We sell parts for flat-bar bicycles and need our own nine-speed trigger shifter for the rear derailleur.
It goes to bicycle assemblers and, as a spare, to repair shops: 60,000 a year.

1. Nine gear positions. Our derailleur needs 3.6 to 4.0 mm of cable per gear and loads the cable with up to 50 N.
2. Towards larger sprockets: one thumb stroke shifts up to three gears, within 80 degrees of swing and 20 N at the lever's tip.
3. Towards smaller sprockets: exactly one gear per stroke, however slowly or hard the rider moves, by thumb or forefinger. At most 15 degrees from rest and 10 N at the tip.
4. Riders lean on levers. Either must take 80 N at its tip against the end of its travel.
5. It mates with a 22.2 mm handlebar, a 1.2 mm cable with a head 4.4 mm across and 4.5 mm long, and 4 mm casing with a 6 mm ferrule.
6. It takes no more than 15 mm of the bar, and goes on and off with grip and brake lever in place. Fitters tighten to 3 N m; it must then not turn on the bar.
7. A new cable goes in without opening the housing.
8. The rider can trim the cable by at least 5 mm with bare fingers, and the setting stays.
9. At rest the whole unit fits a box of 135 x 110 x 90 mm.
10. Mass: 160 g at most.
11. It lives in rain, mud and road salt. It must shed water but need not be watertight.
12. Factory cost: 12 euros or less.
13. The maker is a bicycle parts factory. Assembly is by hand, at benches with small presses. Its saw cannot hold a piece shorter than half the width of the bar being cut.

## Design

**What the cable and the rider ask**

1. *Step and spool.* A cable radius of 12.5 mm and 18 degrees per gear give 12.5 x 0.314 = 3.93 mm. Eight steps wind 31.4 mm. The cable's torque is 50 x 12.5 = 625 N mm. Fifteen teeth on a smaller spool would need 24 degrees per gear; three gears plus 15 degrees of free travel and overtravel make 87 degrees, over the limit of 80. With 20 teeth the stroke is 10 + 54 + 5 = 69 degrees.

2. *Abuse.* The thumb lever reaches 74 mm, so 80 N gives 5.9 N m. Once the spool stands against its end stop, this passes through the ratchet, as 5,900 / 14 = 420 N on one tooth. Before that, the lever's own stop takes it. These loads, not the cable's, size the steel.

**Two levers on one shaft**

3. *Common axis.* Spool, ratchet and both levers turn about one 5 mm shaft. A separate pivot for the one-gear lever would have to clear the 15 mm ratchet radius with a hub of 7 mm radius. That moves a lever of the same length about 20 mm out and lengthens the unit from 122 to about 142 mm, past the 135 mm allowed, and it adds a pin and a boss to pay for.

4. *A clamped stack.* The shaft hangs from the housing's roof, so the lever's side load bends it. At the stop, 370 N at 12 mm and 80 N at 34 mm make at most 7.2 N m at the top of the 8 mm sleeve. The nut therefore clamps sleeve, control plate and bush into a column. At 2.5 N m, less about 0.5 for the locking insert, the clamp force is 2,000 / (0.2 x 5) = 2,000 N. Tipping the column takes 2,000 x 4 = 8 N m.

**Letting out one gear and never two**

5. *An anchor, not a single pawl.* A single pawl held clear would let the spool run through several gears. The holding pawl has two noses, four and a half teeth apart. Rocking it 10.3 degrees lifts one nose while the other enters. The spool runs back about 7 degrees, is caught, and runs the other 11 when the hand lets go. I estimate that the noses overlap by 1.4 mm at the changeover.

6. *Either direction.* A V-shaped cam in the release arm lifts the pawl's stud whichever way the lever moves, so thumb and forefinger use one lever. The first 3 degrees are idle, so a lever that swings past centre does nothing. The stroke is 12 degrees.

7. *Clearing the winding pawl.* At rest it must not block the spool's run back. A lobe on the control plate, 15.5 mm in radius against the ratchet's 15, holds it out.

**Housing, clamp and cable**

8. *Cast top, moulded bottom.* The top shell carries shaft, pawl pin, adjuster thread and clamp, so it is die-cast aluminium A380. Milling it from solid would not suit the 12 euro target. The lower shell is PA6-GF30, about half as heavy as the same walls in aluminium, which helps the mass.

9. *Hinged clamp.* A one-piece band must slide on from the bar's end, past the grip. Two 6061-T6 halves on a 3 mm pin open by 145 degrees instead. They are 12.5 mm wide. The M5 bolt pulls 3,000 / (0.2 x 5) = 3,000 N; the hinge takes 3,000 x 16.4 / 14.64 = 3,360 N, or 140 MPa on the tongue's 24 mm² net section.

10. *Threading.* In the highest gear the port beside the clamp, the seat in the spool and the adjuster lie in one line, so the cable pushes straight through.

11. *Trimming.* A knob turns a hollow M6 screw by its 8 mm hexagon. Two ribs click into six notches, 0.17 mm of cable apart.

**Making 60,000 a year**

- Ratchet, control plate and release arm: blanked from 16MnCr5 and case hardened. The cost target rules out cutting teeth and cams one by one. The ratchet's case is 0.15 mm, because its teeth narrow to about 0.8 mm near the tip and need a tough core.
- Pawls: metal injection moulded in 16MnCr5, with a flat face to stand on in the furnace.
- Carrier, sleeve and bush: pressed and sintered, then soaked in oil; few levels.
- Shaft and pawl pins: cold headed, with steps that leave the die along the axis; the winding pin's clip groove is cut afterwards.
- Levers: nylon moulded over steel arms, keyed through holes.
- Spool: moulded acetal, with slides for groove and cable seat. Cap: ASA. Face plate: polycarbonate sheet.
- Clamp halves: sawn from extrusions about 50 and 40 mm high. The saw's limit means lengths of about 25 and 20 mm, faced down to 12.5; the waste is the price of this maker's saw.
- Adjuster screw: turned from hexagon aluminium bar. Springs: stainless 301 wire.
- Bought: screws, bolt, locking nut, washers, shims, pawl clip and slotted hinge pin.

**Assembly, cap side down**

1. Press shaft and holding pin into the top shell. Add the sleeve, the spool and holding springs and the spool.
2. Draw the spool spring's end along the window in the spool's floor until it drops behind a barb. Then fit the ratchet, which the spool's uneven pegs take one way only.
3. Add holding pawl, release lever between shims, centring spring, control plate, bush and shim.
4. Fit the carrier with its riveted pin, spring, pawl and clip; then hook in the lever spring, still in the open.
5. Screw on the lower shell, press on the pull lever, and close with washer and nut.
6. Fit adjuster, cap and face plate, then the clamp.

**Check against the brief**

1. Nine positions, 3.93 mm per gear: met.
2. Three gears in 69 degrees: met. Thumb force: to be tested; cable and springs need about 11 N, and I estimate 15 N with friction.
3. One gear each way in 12 degrees: met by geometry; slow and hard strokes to be tested. Force: estimated 6.5 N, to be tested.
4. 80 N on either lever: to be tested. The column has only a tenth in hand against tipping, and the thumb lever's stop is a nylon rib, whose stress must be worked out before release. If the column tips, the sleeve must be thicker.
5. Bar and cable: met, with a 22.2 mm bore and a 4.6 mm seat for the 4.4 mm head. Ferrule: not shown; its socket is drawn at the same 6 mm and still needs a clearance and a tolerance.
6. Bar length 12.5 mm, opening clamp: met. Turning on the bar: to be tested; at a friction of 0.15 the grip is about 21 N m, against 4.6 N m from the thumb.
7. Cable change from outside: met.
8. Trim: met, 7.5 mm with the screw's hexagon still engaged in the knob. Keeping the setting: to be tested.
9. Box: met, about 122 x 96 x 76 mm.
10. Mass: met. The pieces add up to about 140 g, above my own goal of 127 g.
11. Weather: to be tested. Shells overlap at a lip and steel is plated or oiled, but the threading port stays open.
12. Cost: not costed; pieces and assembly must be priced against the 12 euros before tooling is ordered. Near-net shapes and the single shaft serve it.
13. Bench assembly and saw limit: met.

The clamp is the other weak spot. I estimate 210 MPa at the root of the strap's ear, close to yield, and local yield is possible at the edge of the hinge hole. Both need a tightening test, and the stress at the hole's edge has to be calculated first. If either takes a lasting set, the hinge's eyes or the ear must grow.

design.py (build123d, millimetres) builds the pieces and their assembly, and ends with product, the parts list, where each made piece names the folder of its shop programs. Part 1 of 2:

FILE: design.py
"""Nine-speed rear trigger shifter.

The shifter's own frame has its origin on the main shaft, in the seam of the shells, with z toward the cap.
Seen from the cap, the spool winds cable anticlockwise. Outlines are lists of corners (x, y, radius).
"""
from functools import cache
from math import acos, cos, degrees, radians, sin, tan

from build123d import *


def polar(r, angle, corner=None):
    point = (r * cos(radians(angle)), r * sin(radians(angle)))
    return point if corner is None else (*point, corner)


def turned(point, angle, about=(0, 0)):
    return Vector(about) + (Vector(point) - Vector(about)).rotate(Axis.Z, angle)


# Housing
WALL, DRAFT = 2, 2
WAIST_Z, LEDGE_Z, DECK_Z, ROOF_Z, FACE_Z, BOTTOM_Z = 6, 9, 10.5, 13, 16, -8.2  # heights
BODY = [(32, -19.7, 3), (3, -26, 50), (-11, -24.6, 8), (-20, -17, 30), (-26.2, -8.3, 5), (-23.9, 3, 40), (-15.7, 22.3, 3),
        (-3, 23, 25), (8.5, 22, 8), (24, 11, 50), (37.5, -4, 4), (35, -13.5, 15)]
CROWN = [(31.2, -18.7, 3), (7, -22.4, 50), (-9, -19.9, 8), (-15, -15, 20), (-19.3, -8.8, 5), (-17, 3.5, 40), (-13.5, 14.8, 5),
         (-3.5, 18.2, 25), (7.1, 19, 8), (22.2, 9.6, 50), (36.6, -4.7, 4), (34.2, -13.3, 15)]
FACE = [(29.5, -16, 2.5), (7, -19.3, 50), (-7, -17.3, 8), (-12.7, -12.9, 20), (-17.4, -7.4, 4.5), (-15.2, 3, 40), (-11.3, 12.3, 4),
        (-3.5, 14.2, 25), (5.7, 14.9, 4), (19.8, 5.9, 50), (33.2, -5.3, 2.5), (31.8, -11.5, 15)]
SHOULDER = [(WAIST_Z, 0.04), (8, 0.16), (10.3, 0.5), (ROOF_Z, 1)]  # height, and share of the way from BODY to CROWN
DECK = [(24.8, 2, 4), (24.3, 18.2, 6.5), (5.5, 27.4, 20), (-10.4, 32.6, 3), (-16.2, 14.5, 4)]
LIP_H, LIP_T, LIP_PLAY = 1.2, 0.8, 0.1
SHELL_SCREWS = [(25, -14), (19.7, 15.2), (-20.9, -6.8)]
SCREW_D, SCREW_DEPTH, SCREW_SEAT_Z, BOSS_R, BOSS_Z, HOOK_D = 2.5, 6.8, -5.7, 2.6, 7, 1
FACE_T, RIB_ANGLE, RIB_PITCH, RIB_COUNT = 0.5, 62, 2.5, 19

# Cable and adjuster. CABLE has x along the cable and its origin where the cable leaves the spool.
CABLE_R, CABLE_Z, CABLE_ANGLE = 12.5, 6.2, -33
CABLE = Rot(0, 0, CABLE_ANGLE) * Pos(0, CABLE_R, 0)
SNOUT = [(8, -7.2, 3.5), (42.7, -7.2, 3), (42.7, 7.2, 3), (25, 7.9, 20), (8, 13.5, 3.5)]
OUTLET_START, OUTLET_END, OUTLET_R = 30, 42, 6.1
OUTLET = CABLE * Location(Plane((OUTLET_END, 0, CABLE_Z), x_dir=(0, 1, 0), z_dir=(1, 0, 0)))
KNOB_L, KNOB_R, KNOB_END_R, COLLAR_R, COLLAR_L, FLUTES, NOTCHES = 15.5, 6.8, 5.8, 5.9, 2.5, 6, 6
KNOB_FLOOR, DETENT_R, DETENT_H = 1.8, 1.6, 0.4
ADJUSTER_D, ADJUSTER_PITCH, STEM_L, SHANK_D, SHANK_L, HEX_AF = 6, 1, 12, 6.4, 7.5, 8
RELIEF_D, RELIEF_L, CABLE_BORE, FUNNEL_D = 4.6, 1.5, 1.8, 3.8
FERRULE_D, FERRULE_L = 6, 6  # socket for the ferrule of 4 mm gear casing
SEAT_D, GROOVE_W, CABLE_D = 4.6, 1.6, 1.2  # for a 1.2 mm gear cable with its 4.4 x 4.5 head

# Clamp. Its profiles have x away from the housing, y up, and z along the handlebar.
BAR_D, BAND_R, STRAP_R, CLAMP_W, CLAMP_GAP, CLAMP_OPEN = 22.2, 13.7, 14.4, 12.5, 2.4, 5  # for a 22.2 mm (7/8 in) flat handlebar
CLAMP_PLAN, CLAMP_Z = Pos(0.3, 35.8) * Rot(0, 0, -18), 31.5
CLAMP = CLAMP_PLAN * Pos(0, 0, CLAMP_Z) * Location(Plane.YZ)
KNUCKLE_R, HINGE_D, HINGE_ANGLE, TONGUE_W, FORK_W = 3.5, 3, 95, 6, 6.3
HINGE_R = BAR_D / 2 + KNUCKLE_R + 0.1  # the eyes swing clear of the handlebar
HINGE_AT = polar(HINGE_R, HINGE_ANGLE)
FORK_X, SHOULDER_X = HINGE_AT[0] - KNUCKLE_R - 1.3, HINGE_AT[0] + KNUCKLE_R + 0.3
BOLT_D, BOLT_Y, SLOT_Y, SLOT_L = 5, -16.4, -16.1, 1.3  # M5 bolt, tightened to 3 N m
EAR_X, EAR_Y, EAR_T, EAR_R, EAR_FILLET = 1.2, -22, 7.5, 1.5, 3  # the strap's ear is as thick as the bolt's load asks
BACK_X, LEG_X, HIP_X, FOOT_X, MOUNT_D, MOUNT_Z, MOUNT_DEPTH = -6.3, -2.5, -9.5, -11.5, 4, 5.2, 8.5
MOUNT = CLAMP * Pos(BACK_X, MOUNT_Z - CLAMP_Z) * Rot(0, 90, 0)

# Main stack, from the roof down
SHAFT_D, SHAFT_AF, SLEEVE_D, PLAY = 5, 8, 8, 0.15  # the nut is tightened to 2.5 N m
KNURL = 0.09  # what the knurls of shaft and holding pin stand over their holes; drawn smooth
PAD_R, PAD_Z, HUB_R, HUB_Z, FLANGE_Z = 10.5, 15.3, 5.5, 9.5, 8
SPOOL_R, SPOOL_CORE_R, SPOOL_TOP, POCKET_R, POCKET_Z = 14.3, 10.7, 10.6, 8.8, 4.7
RATCHET_Z, RATCHET_T, RELEASE_T, CONTROL_Z, CONTROL_T, ARM_Z, ARM_T = 1, 2, 1.5, -2.2, 1.2, -12, 2
SPOOL_Z, WASHER_Z, WASHER_T, SHIM_T = RATCHET_Z + RATCHET_T, ARM_Z - 0.1, 1.2, 0.2
PEGS, PEG_D = [polar(8, a) for a in (10, 60, 205, 260, 318)], 3.5  # uneven, so that the ratchet goes on one way only
STOP_ANGLE, STOP_HALF, STOP_Z = 266, 11, 5  # the block that stops the spool both ways
STOP = [polar(11.1, -STOP_HALF, 0.3), polar(18, -STOP_HALF, 1), polar(18, STOP_HALF, 1), polar(11.1, STOP_HALF, 0.3), (11.1, 0, 8)]
CAP_SCREWS = [polar(14.8, STOP_ANGLE), (24, -7)]

# Ratchet and pawls
TEETH, TIP_R, ROOT_R, GEARS, OVERTRAVEL = 20, 15, 13, 9, 5
STEP = 360 / TEETH
SPOOL_TRAVEL = (GEARS - 1) * STEP + OVERTRAVEL
PIN_D, ARBOR_D, SPIGOT_D, PIN_END, PAWL_TOP, PAWL_HUB_R = 3, 4.5, 3.5, -6.8, 2.7, 3.1
ANCHOR_R, ANCHOR_ANGLE, ROCK = 21.3, 21, 10.3
ANCHOR_AT = polar(ANCHOR_R, ANCHOR_ANGLE)
HOLD, CATCH = ANCHOR_ANGLE + 2.25 * STEP, ANCHOR_ANGLE - 2.25 * STEP
STUD_AT, STUD_D = polar(17.7, 62.5), 3
WINDER_R, WINDER_ANGLE, WINDER_LEAD, WINDER_LIFT, WINDER_Z = 19, 221.5, 28, 15.8, 0
WINDER_AT, WIND = polar(WINDER_R, WINDER_ANGLE), WINDER_ANGLE + WINDER_LEAD
FREE_TRAVEL = (HOLD - WIND) % STEP
PULL_STROKE = FREE_TRAVEL + 3 * STEP + OVERTRAVEL

# Pawl carrier, with x toward the winding pin. FLANK has x along the side that meets the stop
CARRIER_Z, CARRIER_T, CARRIER_HUB_R, CARRIER_END_R, CARRIER_TAPER = -5, 2.5, 7.2, 3.6, 9
CARRIER_BORE, TAIL_D, COLLAR_D, OPENING_R = SLEEVE_D + 0.1, 4, 5.2, 9.8
CARRIER_STOP_Z = -3.2  # top of the stop's rib, which the winding pawl and its spring pass over
FLANK = Pos(WINDER_R, 0) * Rot(0, 0, -CARRIER_TAPER) * Pos(0, CARRIER_END_R)
LUG_W, LUG_GRIP, LUG_ROOT, LUG_TIP = 4, 0.04, 5.25, 7.4  # three lugs, pressed into the pull arm on their flanks

# Release lever, with x along it
RELEASE_ANGLE, RELEASE_STROKE, RELEASE_IDLE, PADDLE_T, NECK_W = 157, 12, 3, 4.4, 10.4
RELEASE = Rot(0, 0, RELEASE_ANGLE)
PADDLE = [(21.3, -NECK_W / 2, 2), (25, -NECK_W / 2, 5), (28, -4.7, 5), (36.6, -4.8, 3), (42.1, -14.3, 3.5),
          (62.5, -16.5, 2.5), (63.3, -2.2, 2.5), (66.6, 0.6, 3), (66.4, 6.2, 3), (49.4, 7.3, 40), (38, 5.6, 40),
          (26, NECK_W / 2, 20), (21.3, NECK_W / 2, 2)]
WINDOW = [(45.2, -7.9, 1.5), (58.3, -9.5, 1), (58.8, -3.3, 1), (41.3, -2.4, 2)]
FIN_Y = 3.4  # the forefinger's fin; rows: z, first and last x, half width
FIN = [(0.8, 34, 66.1, 2.7), (2.4, 38, 66, 2.5), (4.5, 44.5, 65.9, 2.2), (7, 51, 65.6, 2), (8.8, 56, 65, 1.6), (9.5, 59, 64, 0.9)]
CENTRING_X, CENTRING_L, CENTRING_D = 17.6, 10, 4

# Pull lever. Rows: y; x of left edge, ridge's left, ridge's right and right edge; z of top, web's underside and bottom
PULL_PARTING, PULL_FOOT, RIM_Z, DISH_Z = -11, -27.5, -8.8, -13.5
PULL_ROWS = [(15, -14.2, -12, -3.6, -3, -9, -13.7, -14.9), (23, -14.3, -11.8, -3.6, -3, -9, -13.6, -15),
             (31, -15, -10.9, -3.9, -3.3, -8.9, -13.4, -16), (39, -15.4, -10.2, -4.8, -4, -8.1, -13.2, -20),
             (47, -16.8, -11.1, -7, -6.1, -7.1, -12.8, -24.5), (55, -19.8, -16, -12.8, -11.6, -6.5, -12.3, -26),
             (63, -24.3, -23.2, -19.7, -17.9, -6.1, -12.3, -26), (71, -30, -29, -26.5, -24.4, -6.1, -12.3, -26),
             (79, -36, -35, -33, -31, -6.1, -12.3, -26)]
PULL_HUB = [(-14.5, 17, 1), (-12, -12, 11), (12, -12, 11), (12, 6, 11), (-1.5, 17, 1)]
PULL_L, PULL_TIP_ANGLE = 73.8, 24
PULL_TIP = [(0, 10, 2), (0, 47, 2), (-23.6, 70, 1.6), (-27.8, 68.1, 1.6), (-21, 53, 20), (-21, 10, 2)]

# Torsion springs, wound upward: wire, coil radius, first angle, angle wound (anticlockwise is positive),
# first and last height, (leg, its hook's rise, its hook's reach inward) at each end, and preload in degrees
SPOOL_SPRING = dict(wire=0.7, r=6.8, start=160, wound=-1980, z=(5.7, 10), ends=((1.7, -2.5, 0), (2.5, 2.8, 0)), preload=80)
LEVER_SPRING = dict(wire=1, r=8.3, start=10, wound=-1368, z=(-9.4, -5.3), ends=((2.2, 0, 2.7), (21.5, 0, 0)), preload=75)
# The holding spring fills its arbor, and its hook leans in, so that the tip bears on the pawl's back and can't ride up
HOLDING_SPRING = dict(wire=0.8, r=2.8, start=198, wound=1295.5, z=(3.3, 6.4), ends=((8.8, -2.2, -1.2), (6.5, 0, 0)), preload=42)
WINDING_SPRING = dict(wire=0.5, r=2.95, start=0, wound=1126, z=(-2.2, -0.4), ends=((4.6, 3.9, 0), (4.1, -3.6, 0)), preload=60)


def outline(corners, inset=0, z=0):
    """The face inside the rounded corners, with every side moved in by inset."""
    if sum(p[0] * q[1] - p[1] * q[0] for p, q in zip(corners, corners[1:] + corners[:1])) < 0:
        corners = corners[::-1]
    points, moved, radii = [Vector(x, y, z) for x, y, _ in corners], [], []
    for before, here, after, corner in zip(points[-1:] + points, points, points[1:] + points[:1], corners):
        a, b = ((q - p).normalized().rotate(Axis.Z, 90) for p, q in ((before, here), (here, after)))
        moved.append(here + (a + b) * inset / (1 + a.dot(b)))
        radii.append(max(corner[2] - inset * (1 if a.cross(b).Z > 0 else -1), 0.2))
    with BuildLine() as line:
        FilletPolyline(*moved, radius=radii, close=True)
    face = Face(line.wire())
    return face if face.normal_at().Z > 0 else -face


def block(corners, height, inset=0, edge=0, draft=DRAFT, base=0):
    """A drafted block from z = base to z = height, up or down, with its far edge rounded."""
    with BuildPart() as part:
        extrude(outline(corners, inset), abs(height - base), taper=draft)
        if edge:
            fillet(part.edges().group_by(Axis.Z)[-1], edge)
    return Pos(0, 0, base) * (part.part if height > base else part.part.mirror(Plane.XY))


def rectangle(x0, x1, y0, y1, r=1):
    return [(x0, y0, r), (x1, y0, r), (x1, y1, r), (x0, y1, r)]


def post(at, r, z0, z1, draft=DRAFT):
    """A drafted round post, of radius r at z0, that widens toward z1."""
    plane = Plane((*at, z0), z_dir=(0, 0, z1 - z0))
    return Solid.make_cone(r, r + abs(z1 - z0) * tan(radians(draft)), abs(z1 - z0), plane)


def rod(at, d, z0, z1):
    return Solid.make_cylinder(d / 2, abs(z1 - z0), Plane((*at, min(z0, z1))))


def turned_piece(profile):
    """A round piece from its half section (r, z)."""
    with BuildPart() as part:
        with BuildSketch(Plane.XZ):
            Polygon(*profile, align=None)
        revolve(axis=Axis.Z)
    return part.part


def seam(inset):
    """The housing's outline in the seam; the wall at the snout's end is measured from the outlet's face."""
    back, blend = (Pos(OUTLET_END - SNOUT[1][0], 0), 0) if inset else (Pos(), 0.5)
    with BuildSketch() as sketch:
        add([outline(BODY, -blend), outline(DECK, -blend), CABLE * back * outline(SNOUT, -blend)])
        offset(amount=-blend - inset)
    return sketch.sketch


@cache
def top_form(inset):
    """The top shell's outside, or with an inset the room in it: dome, deck and snout."""
    def level(z, share):
        corners = [[a + (b - a) * share for a, b in zip(p, q)] for p, q in zip(BODY, CROWN)]
        return outline(corners, inset * (1 - 0.2 * share) + 0.15, z - inset * (0.3 + 0.7 * share))

    with BuildPart() as form:
        loft([outline(BODY, inset), level(*SHOULDER[0])], ruled=True)
        loft([level(*row) for row in SHOULDER])
        add(block(DECK, DECK_Z - inset, inset, 2.5 - 0.7 * inset))
        add(CABLE * block(SNOUT, LEDGE_Z - inset, inset, 2.5 - 0.7 * inset))
    return form.part


@cache
def lower_form(inset):
    with BuildPart() as form:
        extrude(seam(inset), -BOTTOM_Z - inset, taper=4)
        fillet(form.edges().group_by(Axis.Z)[-1], 1.8 - 0.65 * inset)
    return form.part.mirror(Plane.XY)


def release_slot():
    """The fan that the release lever's neck sweeps through the wall; its ends are the lever's stops."""
    ends = [turned((x, side * NECK_W / 2), side * RELEASE_STROKE) for x, side in ((19.5, -1), (25, -1), (25, 0), (25, 1), (19.5, 1))]
    with BuildPart() as slot:
        with BuildSketch():
            Polygon(*ends, align=None)
        extrude(amount=PADDLE_T / 2 + 0.3, both=True)
    return RELEASE * slot.part


def centring_seat(root, side):
    """A rib from the roof or the floor, notched for half of the centring spring."""
    with BuildPart() as rib:
        reach = CENTRING_L / 2 + 2
        add(block(rectangle(CENTRING_X - 1.4, CENTRING_X + 1.4, -reach, reach), side * (RELEASE_T / 2 + 0.2), draft=1.5, base=root))
        with Locations((CENTRING_X, 0, 0)):
            Box(4, CENTRING_L, CENTRING_D + 0.2, mode=Mode.SUBTRACT)
    return RELEASE * rib.part


def port():
    """The threading port beside the clamp: a notch from above, the window under the deck's edge, and the way for the cable's head."""
    notch = block(rectangle(-16, -7.6, -19.2, 0), -1, draft=3, base=ROOF_Z)
    window = block(rectangle(-12, -5, -19, BACK_X - WALL - 0.2), DECK_Z - WALL - 0.1, base=-1)
    passage = block(rectangle(-25, -12, -2.9, 2.9), CABLE_Z + SEAT_D / 2 + 0.4, base=-1)
    return CLAMP_PLAN * notch, CLAMP_PLAN * window + CABLE * passage


def spring_path(spring):
    """The centre line of a torsion spring: hook, leg, coil, leg, hook."""
    (z0, z1), turns = spring["z"], abs(spring["wound"]) / 360
    coil = Edge.make_helix((z1 - z0) / turns, z1 - z0, spring["r"], (0, 0, z0), lefthand=spring["wound"] < 0)
    coil = coil.rotate(Axis.Z, spring["start"])
    with BuildLine() as path:
        add(coil)
        for end, way, (leg, rise, reach) in zip((0, 1), (-1, 1), spring["ends"]):
            knee = coil @ end + Vector((coil % end).X, (coil % end).Y).normalized() * way * leg
            if rise or reach:
                hook = Vector(0, 0, rise) - Vector((coil @ end).X, (coil @ end).Y).normalized() * reach
                FilletPolyline(coil @ end, knee, knee + hook, radius=2 * spring["wire"])
            else:
                Line(coil @ end, knee)
    return path.wire()


def tips(spring, at=(0, 0)):
    """The ends of a torsion spring's lower and upper leg."""
    path = spring_path(spring)
    return [tuple(Vector(at) + path @ end) for end in (0, 1)]


@cache
def top_casting():
    with BuildPart() as shell:
        add(top_form(0))
        with Locations(OUTLET):
            Cylinder(OUTLET_R, OUTLET_END - 18, align=(Align.CENTER, Align.CENTER, Align.MAX))
        add(CLAMP_PLAN * block(rectangle(-7.8, -CLAMP_W / 2 - 0.1, -21.5, BACK_X - 1, 0.6), DECK_Z + 2, base=DECK_Z - 1.5, edge=0.3))
        # The pad that stiffens the roof, with a hexagon that keeps the shaft's head from turning
        add(turned_piece([(0, ROOF_Z), (PAD_R, ROOF_Z), (PAD_R - 1.9, PAD_Z), (0, PAD_Z)]))
        with BuildSketch(Plane.XY.offset(ROOF_Z)):
            RegularPolygon(SHAFT_AF / 2 + 0.12, 6, major_radius=False)
        extrude(amount=PAD_Z - ROOF_Z, taper=-DRAFT, mode=Mode.SUBTRACT)
        add(top_room(), mode=Mode.SUBTRACT)
        extrude(seam(WALL - LIP_T - LIP_PLAY), LIP_H, mode=Mode.SUBTRACT)
        add(centring_seat(ROOF_Z - WALL, 1) & top_form(WALL / 4))
        add([*port(), release_slot()], mode=Mode.SUBTRACT)
        # The outlet's face, with two detent ribs
        with Locations(OUTLET):
            Box(20, 20, 5, align=(Align.CENTER, Align.CENTER, Align.MIN), mode=Mode.SUBTRACT)
            with Locations((0, 0, DETENT_H - DETENT_R)), PolarLocations(4.7, 2):
                Cylinder(DETENT_R, 1.6, rotation=(0, 90, 0))
    return shell.part


def make_top_shell():
    with BuildPart() as shell:
        add(top_casting())
        add([
            OUTLET * rod((0, 0), ADJUSTER_D, 1, OUTLET_START - OUTLET_END - 1),
            MOUNT * rod((0, 0), MOUNT_D, 1, -MOUNT_DEPTH - 1),
            rod((0, 0), SHAFT_D, HUB_Z, ROOF_Z),
            rod(ANCHOR_AT, SPIGOT_D, BOSS_Z, ROOF_Z),
            rod(tips(SPOOL_SPRING)[1][:2], HOOK_D, HUB_Z, PAD_Z),
            *[rod(at, SCREW_D, STOP_Z, ROOF_Z) for at in CAP_SCREWS],
            *[rod(at, SCREW_D, 0, LIP_H + SCREW_DEPTH) for at in SHELL_SCREWS],
        ], mode=Mode.SUBTRACT)  # holes
    return shell.part


@cache
def top_room():
    """The room in the top shell, less the bosses that hang in it"""
    with BuildPart() as room:
        add(top_form(WALL))
        add([post((0, 0), HUB_R, HUB_Z, ROOF_Z), post(ANCHOR_AT, 3.5, FLANGE_Z, ROOF_Z)], mode=Mode.SUBTRACT)
        add(post(CAP_SCREWS[1], BOSS_R, BOSS_Z, ROOF_Z), mode=Mode.SUBTRACT)
        with Locations(Rot(0, 0, STOP_ANGLE)):  # the spool's stop, and its rib to the wall
            add(block(STOP, STOP_Z, (SPOOL_Z - ROOF_Z) * tan(radians(DRAFT)), base=ROOF_Z), mode=Mode.SUBTRACT)
            add(block(rectangle(16, 27, -1.2, 1.2, 0.5), BOSS_Z, base=ROOF_Z), mode=Mode.SUBTRACT)
        add([post(at, BOSS_R, 0, ROOF_Z) for at in SHELL_SCREWS], mode=Mode.SUBTRACT)
        with Locations(Rot(0, 0, WINDER_ANGLE) * Pos(WINDER_R, 0)):  # the rib that the winding pawl's hub comes home against
            add(block(rectangle(-0.8, 0.8, -8, -PAWL_HUB_R, 0.4), LIP_H, (PAWL_TOP - ROOF_Z) * tan(radians(DRAFT)), base=ROOF_Z),
                mode=Mode.SUBTRACT)
        add(CABLE * block(rectangle(OUTLET_START, 50, -5.8, 10, 1), -1, base=ROOF_Z), mode=Mode.SUBTRACT)
        add(CLAMP_PLAN * block(rectangle(-4.4, 4.4, BACK_X - MOUNT_DEPTH, 0, 2.5), -1, base=ROOF_Z), mode=Mode.SUBTRACT)
    return room.part


def make_lower_shell():
    with BuildPart() as shell:
        add(lower_form(0))
        add(post((15.8, 21.5), 1, -4, 0, 4))  # the small rib on the back wall
        add(lower_form(WALL), mode=Mode.SUBTRACT)
        extrude(seam(WALL - LIP_T) - seam(WALL), LIP_H - 0.2)
        with Locations(*[(*at, BOTTOM_Z + WALL) for at in SHELL_SCREWS]):
            Cone(3.8, 2.4, LIP_H - BOTTOM_Z - WALL, align=(Align.CENTER, Align.CENTER, Align.MIN))
        add(centring_seat(BOTTOM_Z + 1, -1))
        add(release_slot(), mode=Mode.SUBTRACT)
        add(CABLE * Solid.make_box(5, 20, 20, Plane((OUTLET_END, -10, -10))), mode=Mode.SUBTRACT)
        # The rib and buttress that stop the carrier at the end of the pull lever's stroke
        for corners in (rectangle(-6, 8, 0.02, 2, 0.5), rectangle(-4.6, -2.8, 1, 8, 0.5)):
            rib = block(corners, CARRIER_STOP_Z, -0.05, draft=1, base=BOTTOM_Z + 0.2)
            add(Rot(0, 0, WINDER_ANGLE + PULL_STROKE) * FLANK * rib & lower_form(WALL / 2))
        # The opening for the carrier's hub, and the socket that shuts the lever spring's leg in on the holding pin
        add([rod((0, 0), 2 * OPENING_R, BOTTOM_Z, BOTTOM_Z + WALL), post(ANCHOR_AT, PIN_D / 2 + 0.5, PIN_END - 0.3, BOTTOM_Z + WALL)],
            mode=Mode.SUBTRACT)
        add(screw_wells(), mode=Mode.SUBTRACT)
    return shell.part


def screw_wells():
    return [post(at, 2.7, SCREW_SEAT_Z, BOTTOM_Z, 1) + post(at, 1.45, LIP_H, SCREW_SEAT_Z, 1) for at in SHELL_SCREWS]

def make_cap():
    with BuildPart() as cap:
        loft([outline(CROWN, 0.3, ROOF_Z), outline(CROWN, 0.4, ROOF_Z + 1.3), outline(FACE, -1.1, FACE_Z)], ruled=True)
        with BuildSketch(Plane.XY.offset(ROOF_Z + 1.8)):
            with Locations(Rot(0, 0, RIB_ANGLE - 90) * Pos(8.6, 0)), GridLocations(RIB_PITCH, 0, RIB_COUNT, 1):
                Rectangle(1.1, 70)
            add(outline(FACE, -0.9), mode=Mode.SUBTRACT)
        extrude(amount=2, mode=Mode.SUBTRACT)
        extrude(outline(FACE, -0.1, FACE_Z - FACE_T - 0.1), 1, mode=Mode.SUBTRACT)
        add(post((0, 0), PAD_R + 0.3, ROOF_Z, FACE_Z), mode=Mode.SUBTRACT)  # room for the roof's pad
        with Locations(*[(*at, FACE_Z - FACE_T - 0.1) for at in CAP_SCREWS]):
            CounterSinkHole(1.45, 2.9, counter_sink_angle=90)
    return cap.part


def make_face_plate():
    with BuildPart() as plate:
        extrude(outline(FACE), FACE_T)
    return plate.part


def clamp_half(radius, side):
    """Half a disc that runs on a tangent into the hinge's eye; side is 1 for the strap and -1 for the base."""
    lean = degrees(acos((radius - KNUCKLE_R) / HINGE_R))
    start = HINGE_ANGLE - side * lean
    with BuildSketch() as half:
        with BuildLine():
            eye = CenterArc(HINGE_AT, KNUCKLE_R, start, side * (180 + lean))
            band = CenterArc((0, 0), radius, start, 90 - side * 180 - start)
            Line(eye @ 0, band @ 0)
            Polyline(eye @ 1, (0, 0), band @ 1)
        make_face()
    return half.sketch if half.face().normal_at().Z > 0 else -half.face()


def base_profile():
    deck, foot = DECK_Z - CLAMP_Z, -CLAMP_Z
    with BuildSketch() as profile:
        add(clamp_half(BAND_R, -1))
        Polygon((-1, -1), (HIP_X, -1), (HIP_X, -14), (FOOT_X, deck), (BACK_X - DECK_Z * tan(radians(DRAFT)), deck), (BACK_X, foot),
                (LEG_X, foot), (LEG_X, EAR_Y), (EAR_X, EAR_Y), (0, -BAR_D / 2 + 1), align=None)
        Circle(BAR_D / 2, mode=Mode.SUBTRACT)
        corners = profile.vertices().filter_by(lambda v: v.Y < -1)
        fillet(corners.filter_by(lambda v: abs(v.X - HIP_X) > 0.01), 0.5)
        fillet(profile.vertices().filter_by(lambda v: abs(v.X - HIP_X) < 0.01), 5)
    return profile.sketch


def make_clamp_base():
    with BuildPart() as base:
        extrude(base_profile(), CLAMP_W / 2, both=True)
        with Locations((FORK_X, HINGE_R)):
            Box(12, 14, FORK_W, align=(Align.MIN, Align.CENTER, Align.CENTER), mode=Mode.SUBTRACT)
        with Locations(HINGE_AT):
            Hole(HINGE_D / 2)
        with Locations(Plane.YZ):
            with Locations((BOLT_Y, 0)):
                Hole(BOLT_D / 2)
            with Locations((MOUNT_Z - CLAMP_Z, 0)):
                Hole(MOUNT_D / 2 + 0.25)
    return base.part


def strap_profile():
    with BuildSketch() as profile:
        add(clamp_half(STRAP_R, 1))
        with Locations((CLAMP_GAP, 0)):
            Rectangle(20, 20, align=(Align.MAX, Align.MAX), mode=Mode.SUBTRACT)
        add(outline(rectangle(CLAMP_GAP, CLAMP_GAP + EAR_T, EAR_Y, -6, EAR_R)))
        fillet(profile.vertices().sort_by_distance((CLAMP_GAP + EAR_T, -BAR_D / 2))[0], EAR_FILLET)
        Circle(BAR_D / 2, mode=Mode.SUBTRACT)
    return profile.sketch


def make_clamp_strap():
    with BuildPart() as strap:
        extrude(strap_profile(), CLAMP_W / 2, both=True)
        with Locations(*[(SHOULDER_X, HINGE_R, side * (TONGUE_W + CLAMP_W) / 2) for side in (1, -1)]):
            Box(10, 12, CLAMP_W, align=(Align.MAX, Align.CENTER, Align.CENTER), mode=Mode.SUBTRACT)
        with Locations(HINGE_AT):
            Hole(HINGE_D / 2)
        with BuildSketch(Plane.YZ), Locations((SLOT_Y - SLOT_L / 2, 0)):
            SlotCenterToCenter(SLOT_L, BOLT_D + 0.5)
        extrude(amount=CLAMP_GAP + EAR_T, mode=Mode.SUBTRACT)
    return strap.part


def spool_form():
    """The spool's outside: a core, and the sector of rim whose ends meet the stop."""
    first, last = STOP_ANGLE + STOP_HALF - 360, STOP_ANGLE - STOP_HALF - SPOOL_TRAVEL
    with BuildPart() as form:
        with BuildSketch(Plane.XY.offset(SPOOL_Z)):
            Polygon((0, 0), *[polar(30, first + (last - first) * k / 4) for k in range(5)], align=None)
            Circle(SPOOL_R, mode=Mode.INTERSECT)
            Circle(SPOOL_CORE_R)
        extrude(amount=SPOOL_TOP - SPOOL_Z, taper=DRAFT)
    return form.part


def cable_ways():
    """The cable's groove, and the seat for its head with the hole between them."""
    floor, low, high = CABLE_R - CABLE_D / 2, CABLE_Z - GROOVE_W / 2, CABLE_Z + GROOVE_W / 2
    groove = turned_piece([(floor, low), (16, low - 0.4), (16, high + 0.4), (floor, high)])
    with BuildPart() as seat:
        with BuildSketch(Plane.YZ.offset(-0.5)), Locations((2, CABLE_Z)):
            SlotCenterToCenter(4, SEAT_D)
        extrude(amount=-10.5, taper=-1)
        with BuildSketch(Plane.YZ.offset(-0.5)), Locations((0, CABLE_Z)):
            Circle(GROOVE_W / 2)
        extrude(amount=3)
    return CABLE * (Pos(0, -CABLE_R) * groove).split(Plane.YZ.offset(2)), CABLE * seat.part


def make_spool():
    with BuildPart() as spool:
        add(spool_form())
        add([rod(at, PEG_D, RATCHET_Z + 0.2, SPOOL_Z) for at in PEGS])
        add(post((0, 0), POCKET_R - 0.1, POCKET_Z, SPOOL_TOP, 1), mode=Mode.SUBTRACT)
        add(post((0, 0), 5.6, FLANGE_Z - 0.3, POCKET_Z, 1))
        add(rod((0, 0), SLEEVE_D + 0.25, SPOOL_Z, FLANGE_Z), mode=Mode.SUBTRACT)
        # With the spool seated, the spring's end is drawn along this window and drops in behind the barb
        with BuildSketch(Plane.XY.offset(SPOOL_Z)):
            end = Vector(tips(SPOOL_SPRING)[0][:2]).get_angle(Vector(1, 0))
            Polygon((0, 0), polar(20, end - SPOOL_SPRING["preload"] - 10), polar(20, end + 12), align=None)
            Circle(POCKET_R - 0.2, mode=Mode.INTERSECT)
            Circle(6, mode=Mode.SUBTRACT)
            Polygon((0, 0), polar(5.9, end - 60), polar(7.3, end - 25), polar(7.55, end - 2), polar(5.9, end - 5.2),
                    align=None, mode=Mode.SUBTRACT)
        extrude(amount=POCKET_Z - SPOOL_Z, mode=Mode.SUBTRACT)
        add(list(cable_ways()), mode=Mode.SUBTRACT)
    return spool.part


def nose(angle, tip=ROOT_R, lean=2):
    """A pawl's nose, whose working face starts at that angle and ends lean degrees further on; 2 lies flat on a tooth."""
    return [polar(tip + 2.9, angle + lean, 0.5), polar(tip, angle - 0.05, 0.25), polar(tip, angle - 2.4, 0.25),
            polar(tip + 2.9, angle - 7, 1)]


TOOTH = [(ROOT_R - 0.1, 0, 0.3), (TIP_R, 1.5, 0.25), (TIP_R, 4.5, 0.5), (ROOT_R - 0.1, 7.8, 0.5)]  # radius, angle, rounding
RATCHET = [polar(r, HOLD + STEP * k + a, corner) for k in range(TEETH) for r, a, corner in TOOTH]
RATCHET_HOLES = [((0, 0), SLEEVE_D + PLAY), *[(at, PEG_D + 0.2) for at in PEGS], *[(polar(8.5, a), 4.6) for a in (109, 157)]]
LOBE_R = TIP_R + 0.5  # the lobe that holds the winding pawl clear of the teeth
CONTROL = [polar(24.7, ANCHOR_ANGLE - 7, 3), polar(24.7, ANCHOR_ANGLE + 7, 3), polar(8, 120, 6), polar(8.3, 195, 6),
           polar(LOBE_R, WIND - 8, 1), polar(LOBE_R, WIND + 3, 0.6), polar(12, WIND + 7, 2), polar(7.6, 320, 6)]
CONTROL_HOLES = [((0, 0), SHAFT_D + 0.1), (ANCHOR_AT, PIN_D + 0.1), (polar(12, ANCHOR_ANGLE), 5)]
PULL_ARM = [(-7.5, 44, 2.5), (-13.5, 44, 2.5), (-12.6, 22, 20), (-10.6, -10.6, 10), (10.6, -10.6, 10), (10.6, 5.2, 9.5),
            (-4.8, 16, 10), (-5.3, 33, 20)]
PULL_KEYS = [((-9, 26), 2.5), ((-9.4, 35), 2.5)]


def release_cam():
    """The V that leaves the holding pawl's stud alone over the idle travel, and lifts it by as much at either end of the stroke."""
    lifted = turned(STUD_AT, -ROCK, ANCHOR_AT)
    flanks = []
    for side in (-1, 1):
        start, end = turned(STUD_AT, side * RELEASE_IDLE - RELEASE_ANGLE), turned(lifted, side * RELEASE_STROKE - RELEASE_ANGLE)
        way = (end - start).normalized()
        flanks.append(Axis(end + way.rotate(Axis.Z, 90 * side) * STUD_D / 2 + way * 1.2, way))
    first, apex, last = flanks[0].position, flanks[0].intersect(flanks[1]), flanks[1].position
    return [(first.X, first.Y, 0.6), (apex.X, apex.Y, 1.5), (last.X, last.Y, 0.6)]


RELEASE_ARM = [(38, -3, 2.5), (38, 3, 2.5), (23.3, 3.7, 3), (19.7, 7.4, 1.5), (-7.2, 7.2, 7), (-7.2, -5, 10), *release_cam(),
               (6.5, -7.4, 3), (19.7, -7.4, 1.5), (23.3, -3.7, 3)]
RELEASE_WINDOW = rectangle(CENTRING_X - CENTRING_D / 2 - 0.15, CENTRING_X + CENTRING_D / 2 + 0.15, -CENTRING_L / 2, CENTRING_L / 2, 0.4)
RELEASE_KEYS = [((27, 0), 2.5), ((34, 0), 2.5)]
RELEASE_HOLES = [((0, 0), SLEEVE_D + PLAY), ((10.5, 0), 4.5), ((-1, -10), 5)]


def spline(width, root):
    lug = [(root, -width / 2, 0.4), (LUG_TIP, -width / 2, 0.4), (LUG_TIP, width / 2, 0.4), (root, width / 2, 0.4),
           polar(root + 0.6, 45, 5), polar(root + 0.6, 75, 5)]
    return [(*tuple(turned((x, y), 90 + 120 * k))[:2], r) for k in range(3) for x, y, r in lug]


DRIVE, DRIVE_HOLE = spline(LUG_W, LUG_ROOT), spline(LUG_W - LUG_GRIP, LUG_ROOT + 0.1)


def stamping(corners, thickness, holes, windows=()):
    with BuildPart() as plate:
        with BuildSketch():
            add(outline(corners))
            for at, d in holes:
                with Locations(at):
                    Circle(d / 2, mode=Mode.SUBTRACT)
            for window in windows:
                add(outline(window), mode=Mode.SUBTRACT)
        extrude(amount=thickness)
    return plate.part


def make_ratchet():
    return stamping(RATCHET, RATCHET_T, RATCHET_HOLES)


def make_control_plate():
    return stamping(CONTROL, CONTROL_T, CONTROL_HOLES)


def make_pull_arm():
    return stamping(PULL_ARM, ARM_T, PULL_KEYS, [DRIVE_HOLE])


def make_release_arm():
    return stamping(RELEASE_ARM, RELEASE_T, RELEASE_HOLES + RELEASE_KEYS, [RELEASE_WINDOW])


def about(corners, pivot):
    return [(x - pivot[0], y - pivot[1], r) for x, y, r in corners]


# The noses overlap by 1.4 mm at the hand-over. The catching nose leans, so that the cable's pull pushes it out again
CATCH_NOSE = [(*tuple(turned((x, y), ROCK, ANCHOR_AT))[:2], r) for x, y, r in nose(CATCH + 1.8, ROOT_R + 0.1, 2.3)]
ANCHOR = about([*nose(HOLD), polar(16.3, 42, 6), polar(19, ANCHOR_ANGLE, 4), polar(17.8, 2, 6), *CATCH_NOSE, polar(20.8, CATCH - 2, 1.5),
                polar(21.6, 0, 12), polar(23.6, ANCHOR_ANGLE, 4), polar(20, 42, 12), polar(19.8, HOLD + 7, 1.8),
                polar(15.9, HOLD + 7, 0.8)], ANCHOR_AT)
WINDER = about([*nose(WIND), polar(16.6, WINDER_ANGLE, 1), polar(21.6, WINDER_ANGLE + 1, 1), polar(18, WIND + 1.6, 1.2)], WINDER_AT)
STUD = (STUD_AT[0] - ANCHOR_AT[0], STUD_AT[1] - ANCHOR_AT[1])
ANCHOR_FOOT = CONTROL_Z + CONTROL_T + 0.1


def make_holding_pawl():
    with BuildPart() as pawl:
        extrude(outline(ANCHOR, z=RATCHET_Z), PAWL_TOP - RATCHET_Z)
        add([rod((0, 0), 2 * PAWL_HUB_R, ANCHOR_FOOT, PAWL_TOP), rod(STUD, STUD_D, ANCHOR_FOOT, RATCHET_Z)])
        Hole((PIN_D + PLAY) / 2)
    return pawl.part


def make_winding_pawl():
    """A plate above its spring, with a foot under the nose that rides on the control plate's lobe."""
    with BuildPart() as pawl:
        extrude(outline(WINDER, z=CONTROL_Z), PAWL_TOP - CONTROL_Z)
        add(rod((0, 0), 13, CONTROL_Z, WINDER_Z), mode=Mode.SUBTRACT)
        add(rod((0, 0), 2 * PAWL_HUB_R, WINDER_Z, PAWL_TOP))
        Hole((PIN_D + PLAY) / 2)
    return pawl.part


def make_pawl_carrier():
    """An arm for the winding pin on a long hub, which has a notch for the lever spring's hook and ends in the pull arm's spline."""
    with BuildSketch() as hub:
        Circle(CARRIER_HUB_R)
        with Locations(Rot(0, 0, LEVER_SPRING["start"]) * Pos(CARRIER_HUB_R, LEVER_SPRING["ends"][0][0] - LEVER_SPRING["wire"] / 2)):
            Rectangle(6, 2.2, align=(Align.CENTER, Align.MIN), mode=Mode.SUBTRACT)
        add(outline(DRIVE))
        Circle(CARRIER_HUB_R, mode=Mode.INTERSECT)
    with BuildPart() as carrier:
        with BuildSketch(Plane.XY.offset(CARRIER_Z).rotated((0, 0, WINDER_ANGLE))):
            flank = [(FLANK * Pos(x, 0)).position for x in (0, -17)]
            Polygon(*flank, *[(p.X, -p.Y) for p in flank[::-1]], align=None)
            with Locations((WINDER_R, 0)):
                Circle(CARRIER_END_R)
                Circle(TAIL_D / 2 + 0.05, mode=Mode.SUBTRACT)
        extrude(amount=CARRIER_T)
        extrude(Pos(0, 0, ARM_Z + ARM_T) * hub.sketch, CARRIER_Z + CARRIER_T - ARM_Z - ARM_T)
        extrude(Pos(0, 0, ARM_Z) * (hub.sketch & outline(DRIVE)), ARM_T)
        Hole(CARRIER_BORE / 2)
    return carrier.part


def pull_section(y, left, ridge_left, ridge_right, right, top, web, bottom):
    """A ridge that slopes off to a web on the left, with the thumb's paddle hanging on the right."""
    inner, r = right - 4.2, min(1.2, (web - bottom) / 2.6)
    corners = [(right, PULL_PARTING, 1), (ridge_right, top, 0.9), (ridge_left, top, 0.9), (left + 0.15, PULL_PARTING + 1.5, 0.7),
               (left, PULL_PARTING, 1), (left + 0.2, web, 0.5), (inner, web, r / 2),
               (inner + 0.1 + (web - bottom) / 25, bottom, r), (right - (PULL_PARTING - bottom) / 25, bottom, r)]
    return Plane.XZ.offset(-y) * outline(corners)


def grip_line(share):
    """A fine step along the outer end of the thumb's paddle, that share of the way up its bevel."""
    near, far = (Vector(right + (ridge - right) * (share + 0.14), y) for y, _, _, ridge, right, *_ in PULL_ROWS[-3:-1])
    ends = [(*tuple(near + (far - near) * k + (side, 0))[:2], 0.2) for k, side in ((-1.5, 0), (-1.5, 5), (1.2, 5), (1.2, 0))]
    return block(ends, 0, draft=-3, base=PULL_PARTING + share * (PULL_ROWS[-2][5] - PULL_PARTING))


def pull_lever_form():
    with BuildPart() as lever:
        loft([pull_section(*row) for row in PULL_ROWS])
        add(block(PULL_TIP, 0, base=PULL_PARTING) + block(PULL_TIP, PULL_FOOT, base=PULL_PARTING), mode=Mode.INTERSECT)
        with BuildSketch(Plane.YZ.rotated((0, 0, PULL_TIP_ANGLE))):
            add(outline([(0, PULL_FOOT, 1), (PULL_L, PULL_FOOT, 8), (PULL_L, -5.4, 3), (0, -5.4, 1)]))
        extrude(amount=30, both=True, mode=Mode.INTERSECT)
        add([grip_line(share) for share in (0.2, 0.4, 0.6)], mode=Mode.SUBTRACT)  # grooves as steps that draw
        # The hub that covers the lower shell's opening, and the guard round the nut
        add([block(PULL_HUB, z, edge=0.6, base=PULL_PARTING) for z in (RIM_Z, DISH_Z)])
        with BuildSketch(Plane.XZ):
            add(outline([(8.3, SHAFT_END, 0.5), (9.8, SHAFT_END, 0.5), (10.2, DISH_Z + 1, 0.2), (8, DISH_Z + 1, 0.2)]))
        revolve(axis=Axis.Z)
        add([post((0, 0), OPENING_R - 0.3, PULL_PARTING, 0), post((0, 0), 8.2, PULL_PARTING, SHAFT_END, 1)], mode=Mode.SUBTRACT)
    return lever.part


def make_pull_lever():
    return pull_lever_form() - Pos(0, 0, ARM_Z) * make_pull_arm()


def release_lever_form():
    with BuildPart() as fin:
        loft([outline([(x0, FIN_Y - half / 2, 0.45 * half), (x1, FIN_Y - half, 0.9 * half), (x1, FIN_Y + half, 0.9 * half),
                       (x0, FIN_Y + half / 2, 0.45 * half)], z=z) for z, x0, x1, half in FIN])
    with BuildPart() as lever:
        with BuildSketch():
            add(outline(PADDLE))
            add(outline(WINDOW), mode=Mode.SUBTRACT)
        extrude(amount=PADDLE_T / 2, both=True)
        fillet(lever.edges().filter_by(lambda e: abs(e.center().Z) > 2), 1.7)
        add(fin.part)
        with Locations(Pos(52, -12.1) * Rot(0, 0, -6)):
            add(block(rectangle(-7.5, 7.5, -0.35, 0.35, 0.3), PADDLE_T, draft=-30, base=PADDLE_T / 2 - 0.6), mode=Mode.SUBTRACT)
    return lever.part


def make_release_lever():
    return release_lever_form() - Pos(0, 0, -RELEASE_T / 2) * make_release_arm()


def make_knob():
    with BuildPart() as knob:
        with BuildSketch(Plane.XZ):
            add(outline([(SHANK_D / 2 + 0.15, 0, 0.2), (COLLAR_R, 0, 0.2), (COLLAR_R, COLLAR_L - 0.4, 0.2), (KNOB_R, COLLAR_L, 0.5),
                         (KNOB_END_R, KNOB_L, 1), (SHANK_D / 2 + 0.15, KNOB_L, 0.2)]))
        revolve(axis=Axis.Z)
        with PolarLocations(8.25, FLUTES, 30), Locations((0, 0, KNOB_L / 2)):
            Cylinder(2.6, KNOB_L + 2, rotation=(0, -3.4, 0), mode=Mode.SUBTRACT)
        with BuildSketch(Plane.XY.offset(KNOB_FLOOR)):
            RegularPolygon(HEX_AF / 2 + 0.1, 6, major_radius=False)
        extrude(amount=KNOB_L, taper=-0.6, mode=Mode.SUBTRACT)
        with Locations((0, 0, DETENT_H - DETENT_R)), PolarLocations(4.7, NOTCHES):
            Cylinder(DETENT_R + 0.1, 3.6, rotation=(0, 90, 0), mode=Mode.SUBTRACT)
    return knob.part

def make_adjuster_screw():
    r = ADJUSTER_D / 2
    with BuildPart() as screw:
        with BuildSketch(Plane.XY.offset(SHANK_L)):
            RegularPolygon(HEX_AF / 2, 6, major_radius=False)
        extrude(amount=KNOB_L - SHANK_L)
        add(turned_piece([(0, FUNNEL_D / 2 - STEM_L), (FUNNEL_D / 2, -STEM_L), (r - 0.6, -STEM_L), (r, 0.6 - STEM_L), (r, -RELIEF_L),
                          (RELIEF_D / 2, -RELIEF_L), (RELIEF_D / 2, 0), (SHANK_D / 2, 0), (SHANK_D / 2, SHANK_L), (0, SHANK_L)]))
        with Locations((0, 0, KNOB_L)):
            CounterBoreHole(CABLE_BORE / 2, FERRULE_D / 2, FERRULE_L)
    return screw.part


# Half sections (r, z) of the headed and sintered round pieces
SHAFT_END, SHAFT_TOP, PIN_R, ARBOR_R, CLIP_Z, CLIP_D, GROOVE_T = -20.5, ROOF_Z + 1.8, PIN_D / 2, ARBOR_D / 2, PAWL_TOP + 0.15, 1.9, 0.55
SHAFT = [(0, SHAFT_END), (2, SHAFT_END), (SHAFT_D / 2, SHAFT_END + 0.5), (SHAFT_D / 2, HUB_Z), ((SHAFT_D + KNURL) / 2, HUB_Z + 0.3),
         ((SHAFT_D + KNURL) / 2, ROOF_Z), (0, ROOF_Z)]
HOLDING_PIN = [(0, PIN_END), (PIN_R - 0.3, PIN_END), (PIN_R, PIN_END + 0.3), (PIN_R, PAWL_TOP + 0.2), (ARBOR_R, PAWL_TOP + 0.2),
               (ARBOR_R, FLANGE_Z), ((SPIGOT_D + KNURL) / 2, FLANGE_Z), ((SPIGOT_D + KNURL) / 2, ROOF_Z - 0.8),
               (SPIGOT_D / 2 - 0.2, ROOF_Z - 0.3), (0, ROOF_Z - 0.3)]
WINDING_PIN = [(TAIL_D / 2, CARRIER_Z + CARRIER_T), (COLLAR_D / 2, CARRIER_Z + CARRIER_T), (COLLAR_D / 2, WINDER_Z - 0.05),
               (PIN_R, WINDER_Z - 0.05), (PIN_R, CLIP_Z + 1.6), (0, CLIP_Z + 1.6)]
RIVET_D, RIVET_H, BORE_R = 5.6, 0.8, SHAFT_D / 2 + 0.05
SLEEVE = [(BORE_R, CONTROL_Z + CONTROL_T), (SLEEVE_D / 2, CONTROL_Z + CONTROL_T), (SLEEVE_D / 2, FLANGE_Z), (HUB_R, FLANGE_Z),
          (HUB_R, HUB_Z), (BORE_R, HUB_Z)]
BUSH = [(BORE_R, WASHER_Z), (SLEEVE_D / 2, WASHER_Z), (SLEEVE_D / 2, CONTROL_Z), (BORE_R, CONTROL_Z)]


def make_main_shaft():
    with BuildPart() as shaft:
        add(turned_piece(SHAFT))
        with BuildSketch(Plane.XY.offset(ROOF_Z)):
            RegularPolygon(SHAFT_AF / 2, 6, major_radius=False)
        extrude(amount=SHAFT_TOP - ROOF_Z)
    return shaft.part


def make_holding_pin():
    return turned_piece(HOLDING_PIN)


def make_winding_pin(tail=None):
    """As riveted; or, given the length of its tail, as it is made."""
    head = [(0, CARRIER_Z - RIVET_H), (RIVET_D / 2, CARRIER_Z - RIVET_H), (RIVET_D / 2, CARRIER_Z), (TAIL_D / 2, CARRIER_Z)]
    end = [(0, CARRIER_Z - tail), (TAIL_D / 2, CARRIER_Z - tail)] if tail else head
    with BuildPart() as pin:
        add(turned_piece(end + WINDING_PIN))
        add(ring(CLIP_D, PIN_D + 1, GROOVE_T).moved(Pos(0, 0, CLIP_Z)), mode=Mode.SUBTRACT)
    return pin.part


def make_sleeve():
    return turned_piece(SLEEVE)


def make_lever_bush():
    return turned_piece(BUSH)


def torsion_spring(spring):
    path = spring_path(spring)
    with BuildPart() as wire:
        with BuildSketch(Plane(path @ 0, z_dir=path % 0)):
            Circle(spring["wire"] / 2)
        sweep(path=path)
    return wire.part


def make_spool_spring():
    return torsion_spring(SPOOL_SPRING)


def make_lever_spring():
    return torsion_spring(LEVER_SPRING)


def make_holding_spring():
    return torsion_spring(HOLDING_SPRING)


def make_winding_spring():
    return torsion_spring(WINDING_SPRING)


def ring(bore, outer, height):
    return turned_piece([(bore / 2, 0), (outer / 2, 0), (outer / 2, height), (bore / 2, height)])


# Coil springs: wire, outside diameter, active coils, free and fitted length
CENTRING_SPRING = dict(wire=0.5, outer=CENTRING_D, active_coils=8, free_length=13, fitted_length=CENTRING_L)
ADJUSTER_SPRING = dict(wire=0.6, outer=7.8, active_coils=4, free_length=16, fitted_length=SHANK_L - KNOB_FLOOR)


def coil_spring(spring):
    return ring(spring["outer"] - 2 * spring["wire"], spring["outer"], spring["fitted_length"])


def make_centring_spring():
    return coil_spring(CENTRING_SPRING)


def make_adjuster_spring():
    return coil_spring(ADJUSTER_SPRING)


def make_screw(d, length, head, socket):
    """A standard screw; head is its half section from the shank outward."""
    with BuildPart() as screw:
        add(turned_piece([(0, -length), (0.4 * d, -length), (d / 2, 0.1 * d - length), *head, (0, head[-1][1])]))
        with BuildSketch(Plane.XY.offset(head[-1][1])):
            RegularPolygon(socket / 2, 6, major_radius=False)
        extrude(amount=-0.5 * socket, mode=Mode.SUBTRACT)
    return screw.part


def make_button_screw(d, length, socket):
    dome = [(1.5 * d * sin(radians(a)), d * (1.5 * cos(radians(a)) - 0.89)) for a in (33, 28, 22, 16)]
    return make_screw(d, length, [(d / 2, 0), (0.95 * d, 0), (0.95 * d, 0.4), *dome], socket)


def make_hinge_pin():  # drawn as it sits; free, it is 0.3 larger
    """A slotted spring pin, tight in all three eyes, so that the open strap stays where it is put."""
    with BuildPart() as pin:
        add(ring(1.8, HINGE_D + 0.015, 12))
        Box(HINGE_D, 0.3, 12, align=(Align.MIN, Align.CENTER, Align.MIN), mode=Mode.SUBTRACT)
    return pin.part


def make_shaft_nut():
    with BuildPart() as nut:
        with BuildSketch():
            RegularPolygon(4, 6, major_radius=False)
            Circle(SHAFT_D / 2, mode=Mode.SUBTRACT)
        extrude(amount=4.7)
        add(turned_piece([(SHAFT_D / 2, 4.7), (3.75, 4.7), (3.2, 6.2), (SHAFT_D / 2, 6.2)]))
    return nut.part


def make_clip():
    with BuildPart() as clip:
        add(ring(CLIP_D, 4.5, 0.5))
        with BuildSketch():
            Polygon((0, -0.8), (3, -1.2), (3, 1.2), (0, 0.8), align=None)
        extrude(amount=0.5, mode=Mode.SUBTRACT)
    return clip.part


POSE = Pos(0, 0, 25.5) * Rot(90, 0, 0)
HINGE = Pos(HINGE_AT)
STRAP = CLAMP * HINGE * Rot(0, 0, CLAMP_OPEN) * HINGE.inverse()
BOLT_X = turned((CLAMP_GAP + EAR_T - EAR_R, EAR_Y + EAR_R), CLAMP_OPEN, HINGE_AT).X + EAR_R  # the head bears on the ear's corner
CENTRING = RELEASE * Pos(CENTRING_X, -CENTRING_L / 2) * Rot(-90, 0, 0)


def spot(*point, frame=Pos()):
    return list((POSE * frame * Pos(*point)).position)


def way(*direction, frame=Pos()):
    return list(Vector(spot(*direction, frame=frame)) - Vector(spot(0, 0, 0, frame=frame)))


def joint(name, kind, on, moves, at, axis, low, high, **more):
    return {"name": name, "type": kind, "on": on, "moves": moves, "at": at, "axis": axis, "range": [low, high], **more}


def wound(copy, spring, at, lower, upper):
    low, high = tips(spring, at)
    return {"copy": copy, "from": [lower, spot(*low)], "to": [upper, spot(*high)]}


def move(seconds, joints):
    return {"move": joints, "seconds": seconds}


def put(side, travel, *copies):
    return {"put": list(copies), "from": side, "travel": travel}


if __name__ == "__main__":
    shell_screw = make_screw(SCREW_D, 12, [(1.25, 0), (2.5, 0), (2.5, 0.95), (1.45, 2.1)], 1.5)
    cap_screw = make_screw(SCREW_D, 8, [(1.25, -1.55), (2.8, 0)], 1.5)
    shim = ring(SLEEVE_D + 0.1, 14, SHIM_T)
    assembly = Compound(children=[
        POSE * make_top_shell(),  # Top shell-1
        POSE * make_lower_shell(),  # Lower shell-1
        POSE * make_cap(),  # Cap-1
        POSE * Pos(0, 0, FACE_Z - FACE_T - 0.1) * make_face_plate(),  # Face plate-1
        *[POSE * Pos(*at, SCREW_SEAT_Z) * Rot(180, 0, 0) * shell_screw for at in SHELL_SCREWS],  # Shell screw
        *[POSE * Pos(*at, FACE_Z - FACE_T - 0.2) * cap_screw for at in CAP_SCREWS],  # Cap screw
        POSE * CLAMP * make_clamp_base(),  # Clamp base-1
        POSE * STRAP * make_clamp_strap(),  # Clamp strap-1
        POSE * CLAMP * HINGE * Pos(0, 0, -6) * make_hinge_pin(),  # Hinge pin-1
        POSE * CLAMP * Pos(BOLT_X, BOLT_Y) * Rot(0, 90, 0) * make_button_screw(BOLT_D, 20, 3),  # Clamp bolt-1
        POSE * MOUNT * Pos(0, 0, LEG_X - BACK_X) * make_button_screw(MOUNT_D, 12, 2.5),  # Mounting screw-1
        POSE * make_main_shaft(),  # Main shaft-1
        POSE * make_sleeve(),  # Sleeve-1
        POSE * make_spool(),  # Spool-1
        POSE * make_spool_spring(),  # Spool spring-1
        POSE * Pos(0, 0, RATCHET_Z) * make_ratchet(),  # Ratchet-1
        *[POSE * Pos(0, 0, z) * shim for z in (RATCHET_Z - SHIM_T, CONTROL_Z + CONTROL_T, CONTROL_Z - SHIM_T)],  # Thrust washer
        POSE * Pos(ANCHOR_AT) * make_holding_pin(),  # Holding pin-1
        POSE * Pos(ANCHOR_AT) * make_holding_pawl(),  # Holding pawl-1
        POSE * Pos(ANCHOR_AT) * make_holding_spring(),  # Holding spring-1
        POSE * RELEASE * Pos(0, 0, -RELEASE_T / 2) * make_release_arm(),  # Release arm-1
        POSE * RELEASE * make_release_lever(),  # Release lever-1
        POSE * CENTRING * make_centring_spring(),  # Centring spring-1
        POSE * Pos(0, 0, CONTROL_Z) * make_control_plate(),  # Control plate-1
        POSE * make_lever_bush(),  # Lever bush-1
        POSE * make_pawl_carrier(),  # Pawl carrier-1
        POSE * make_lever_spring(),  # Lever spring-1
        POSE * Pos(0, 0, ARM_Z) * make_pull_arm(),  # Pull arm-1
        POSE * make_pull_lever(),  # Pull lever-1
        POSE * Pos(WINDER_AT) * make_winding_pin(),  # Winding pin-1
        POSE * Pos(WINDER_AT) * Rot(0, 0, -WINDER_LIFT) * make_winding_pawl(),  # Winding pawl-1
        POSE * Pos(WINDER_AT) * make_winding_spring(),  # Winding spring-1
        POSE * Pos(*WINDER_AT, CLIP_Z) * make_clip(),  # Pawl clip-1
        POSE * Pos(0, 0, WASHER_Z - WASHER_T) * ring(5.3, 15, WASHER_T),  # Shaft washer-1
        POSE * Pos(0, 0, WASHER_Z - WASHER_T) * Rot(180, 0, 0) * make_shaft_nut(),  # Shaft nut-1
        POSE * OUTLET * make_adjuster_screw(),  # Adjuster screw-1
        POSE * OUTLET * make_knob(),  # Adjuster knob-1
        POSE * OUTLET * Pos(0, 0, KNOB_FLOOR) * make_adjuster_spring(),  # Adjuster spring-1
    ])

    CENTRE, AXIS, BELOW = spot(0, 0, 0), way(0, 0, 1), way(0, 0, -1)
    OUT, IN, BACK = way(0, 0, 1, frame=OUTLET), way(0, 0, -1, frame=OUTLET), way(1, 0, 0, frame=CLAMP)
    MOUTH, BAR, STRAP_SHUT = spot(0, 0, 0, frame=OUTLET), way(0, 0, 1, frame=CLAMP), -CLAMP_OPEN - 2.1
    STEEL, BLACK = "zinc steel", "#1b1b1d plastic"
    SPRING = {"material": "stainless spring steel 301", "finish": "stainless steel"}
    STAINLESS = {"material": "stainless steel 304", "finish": "stainless steel"}
    product = {
        "name": "Nine-speed bicycle trigger shifter",
        "yearly": 60000,
        "part_of": "bicycle",
        "stands": False,
        "mounted": ["Clamp base-1"],
        "pieces": {
            "Top shell": {"folder": "top_shell", "material": "aluminium A380", "finish": "#1f1f21 paint",
                          "threads": [{"male": False, "d": ADJUSTER_D, "pitch": ADJUSTER_PITCH, "from": list(OUTLET.position),
                                       "to": list((OUTLET * Pos(0, 0, OUTLET_START - OUTLET_END)).position)}]},
            "Lower shell": {"folder": "lower_shell", "material": "PA6-GF30", "finish": BLACK},
            "Cap": {"folder": "cap", "material": "ASA", "finish": BLACK},
            "Face plate": {"folder": "face_plate", "material": "PC", "finish": "#2b292c plastic"},
            "Clamp base": {"folder": "clamp_base", "material": "aluminium 6061-T6", "finish": "#2c2e30 anodised"},

            "Clamp strap": {"folder": "clamp_strap", "material": "aluminium 6061-T6", "finish": "#2c2e30 anodised"},
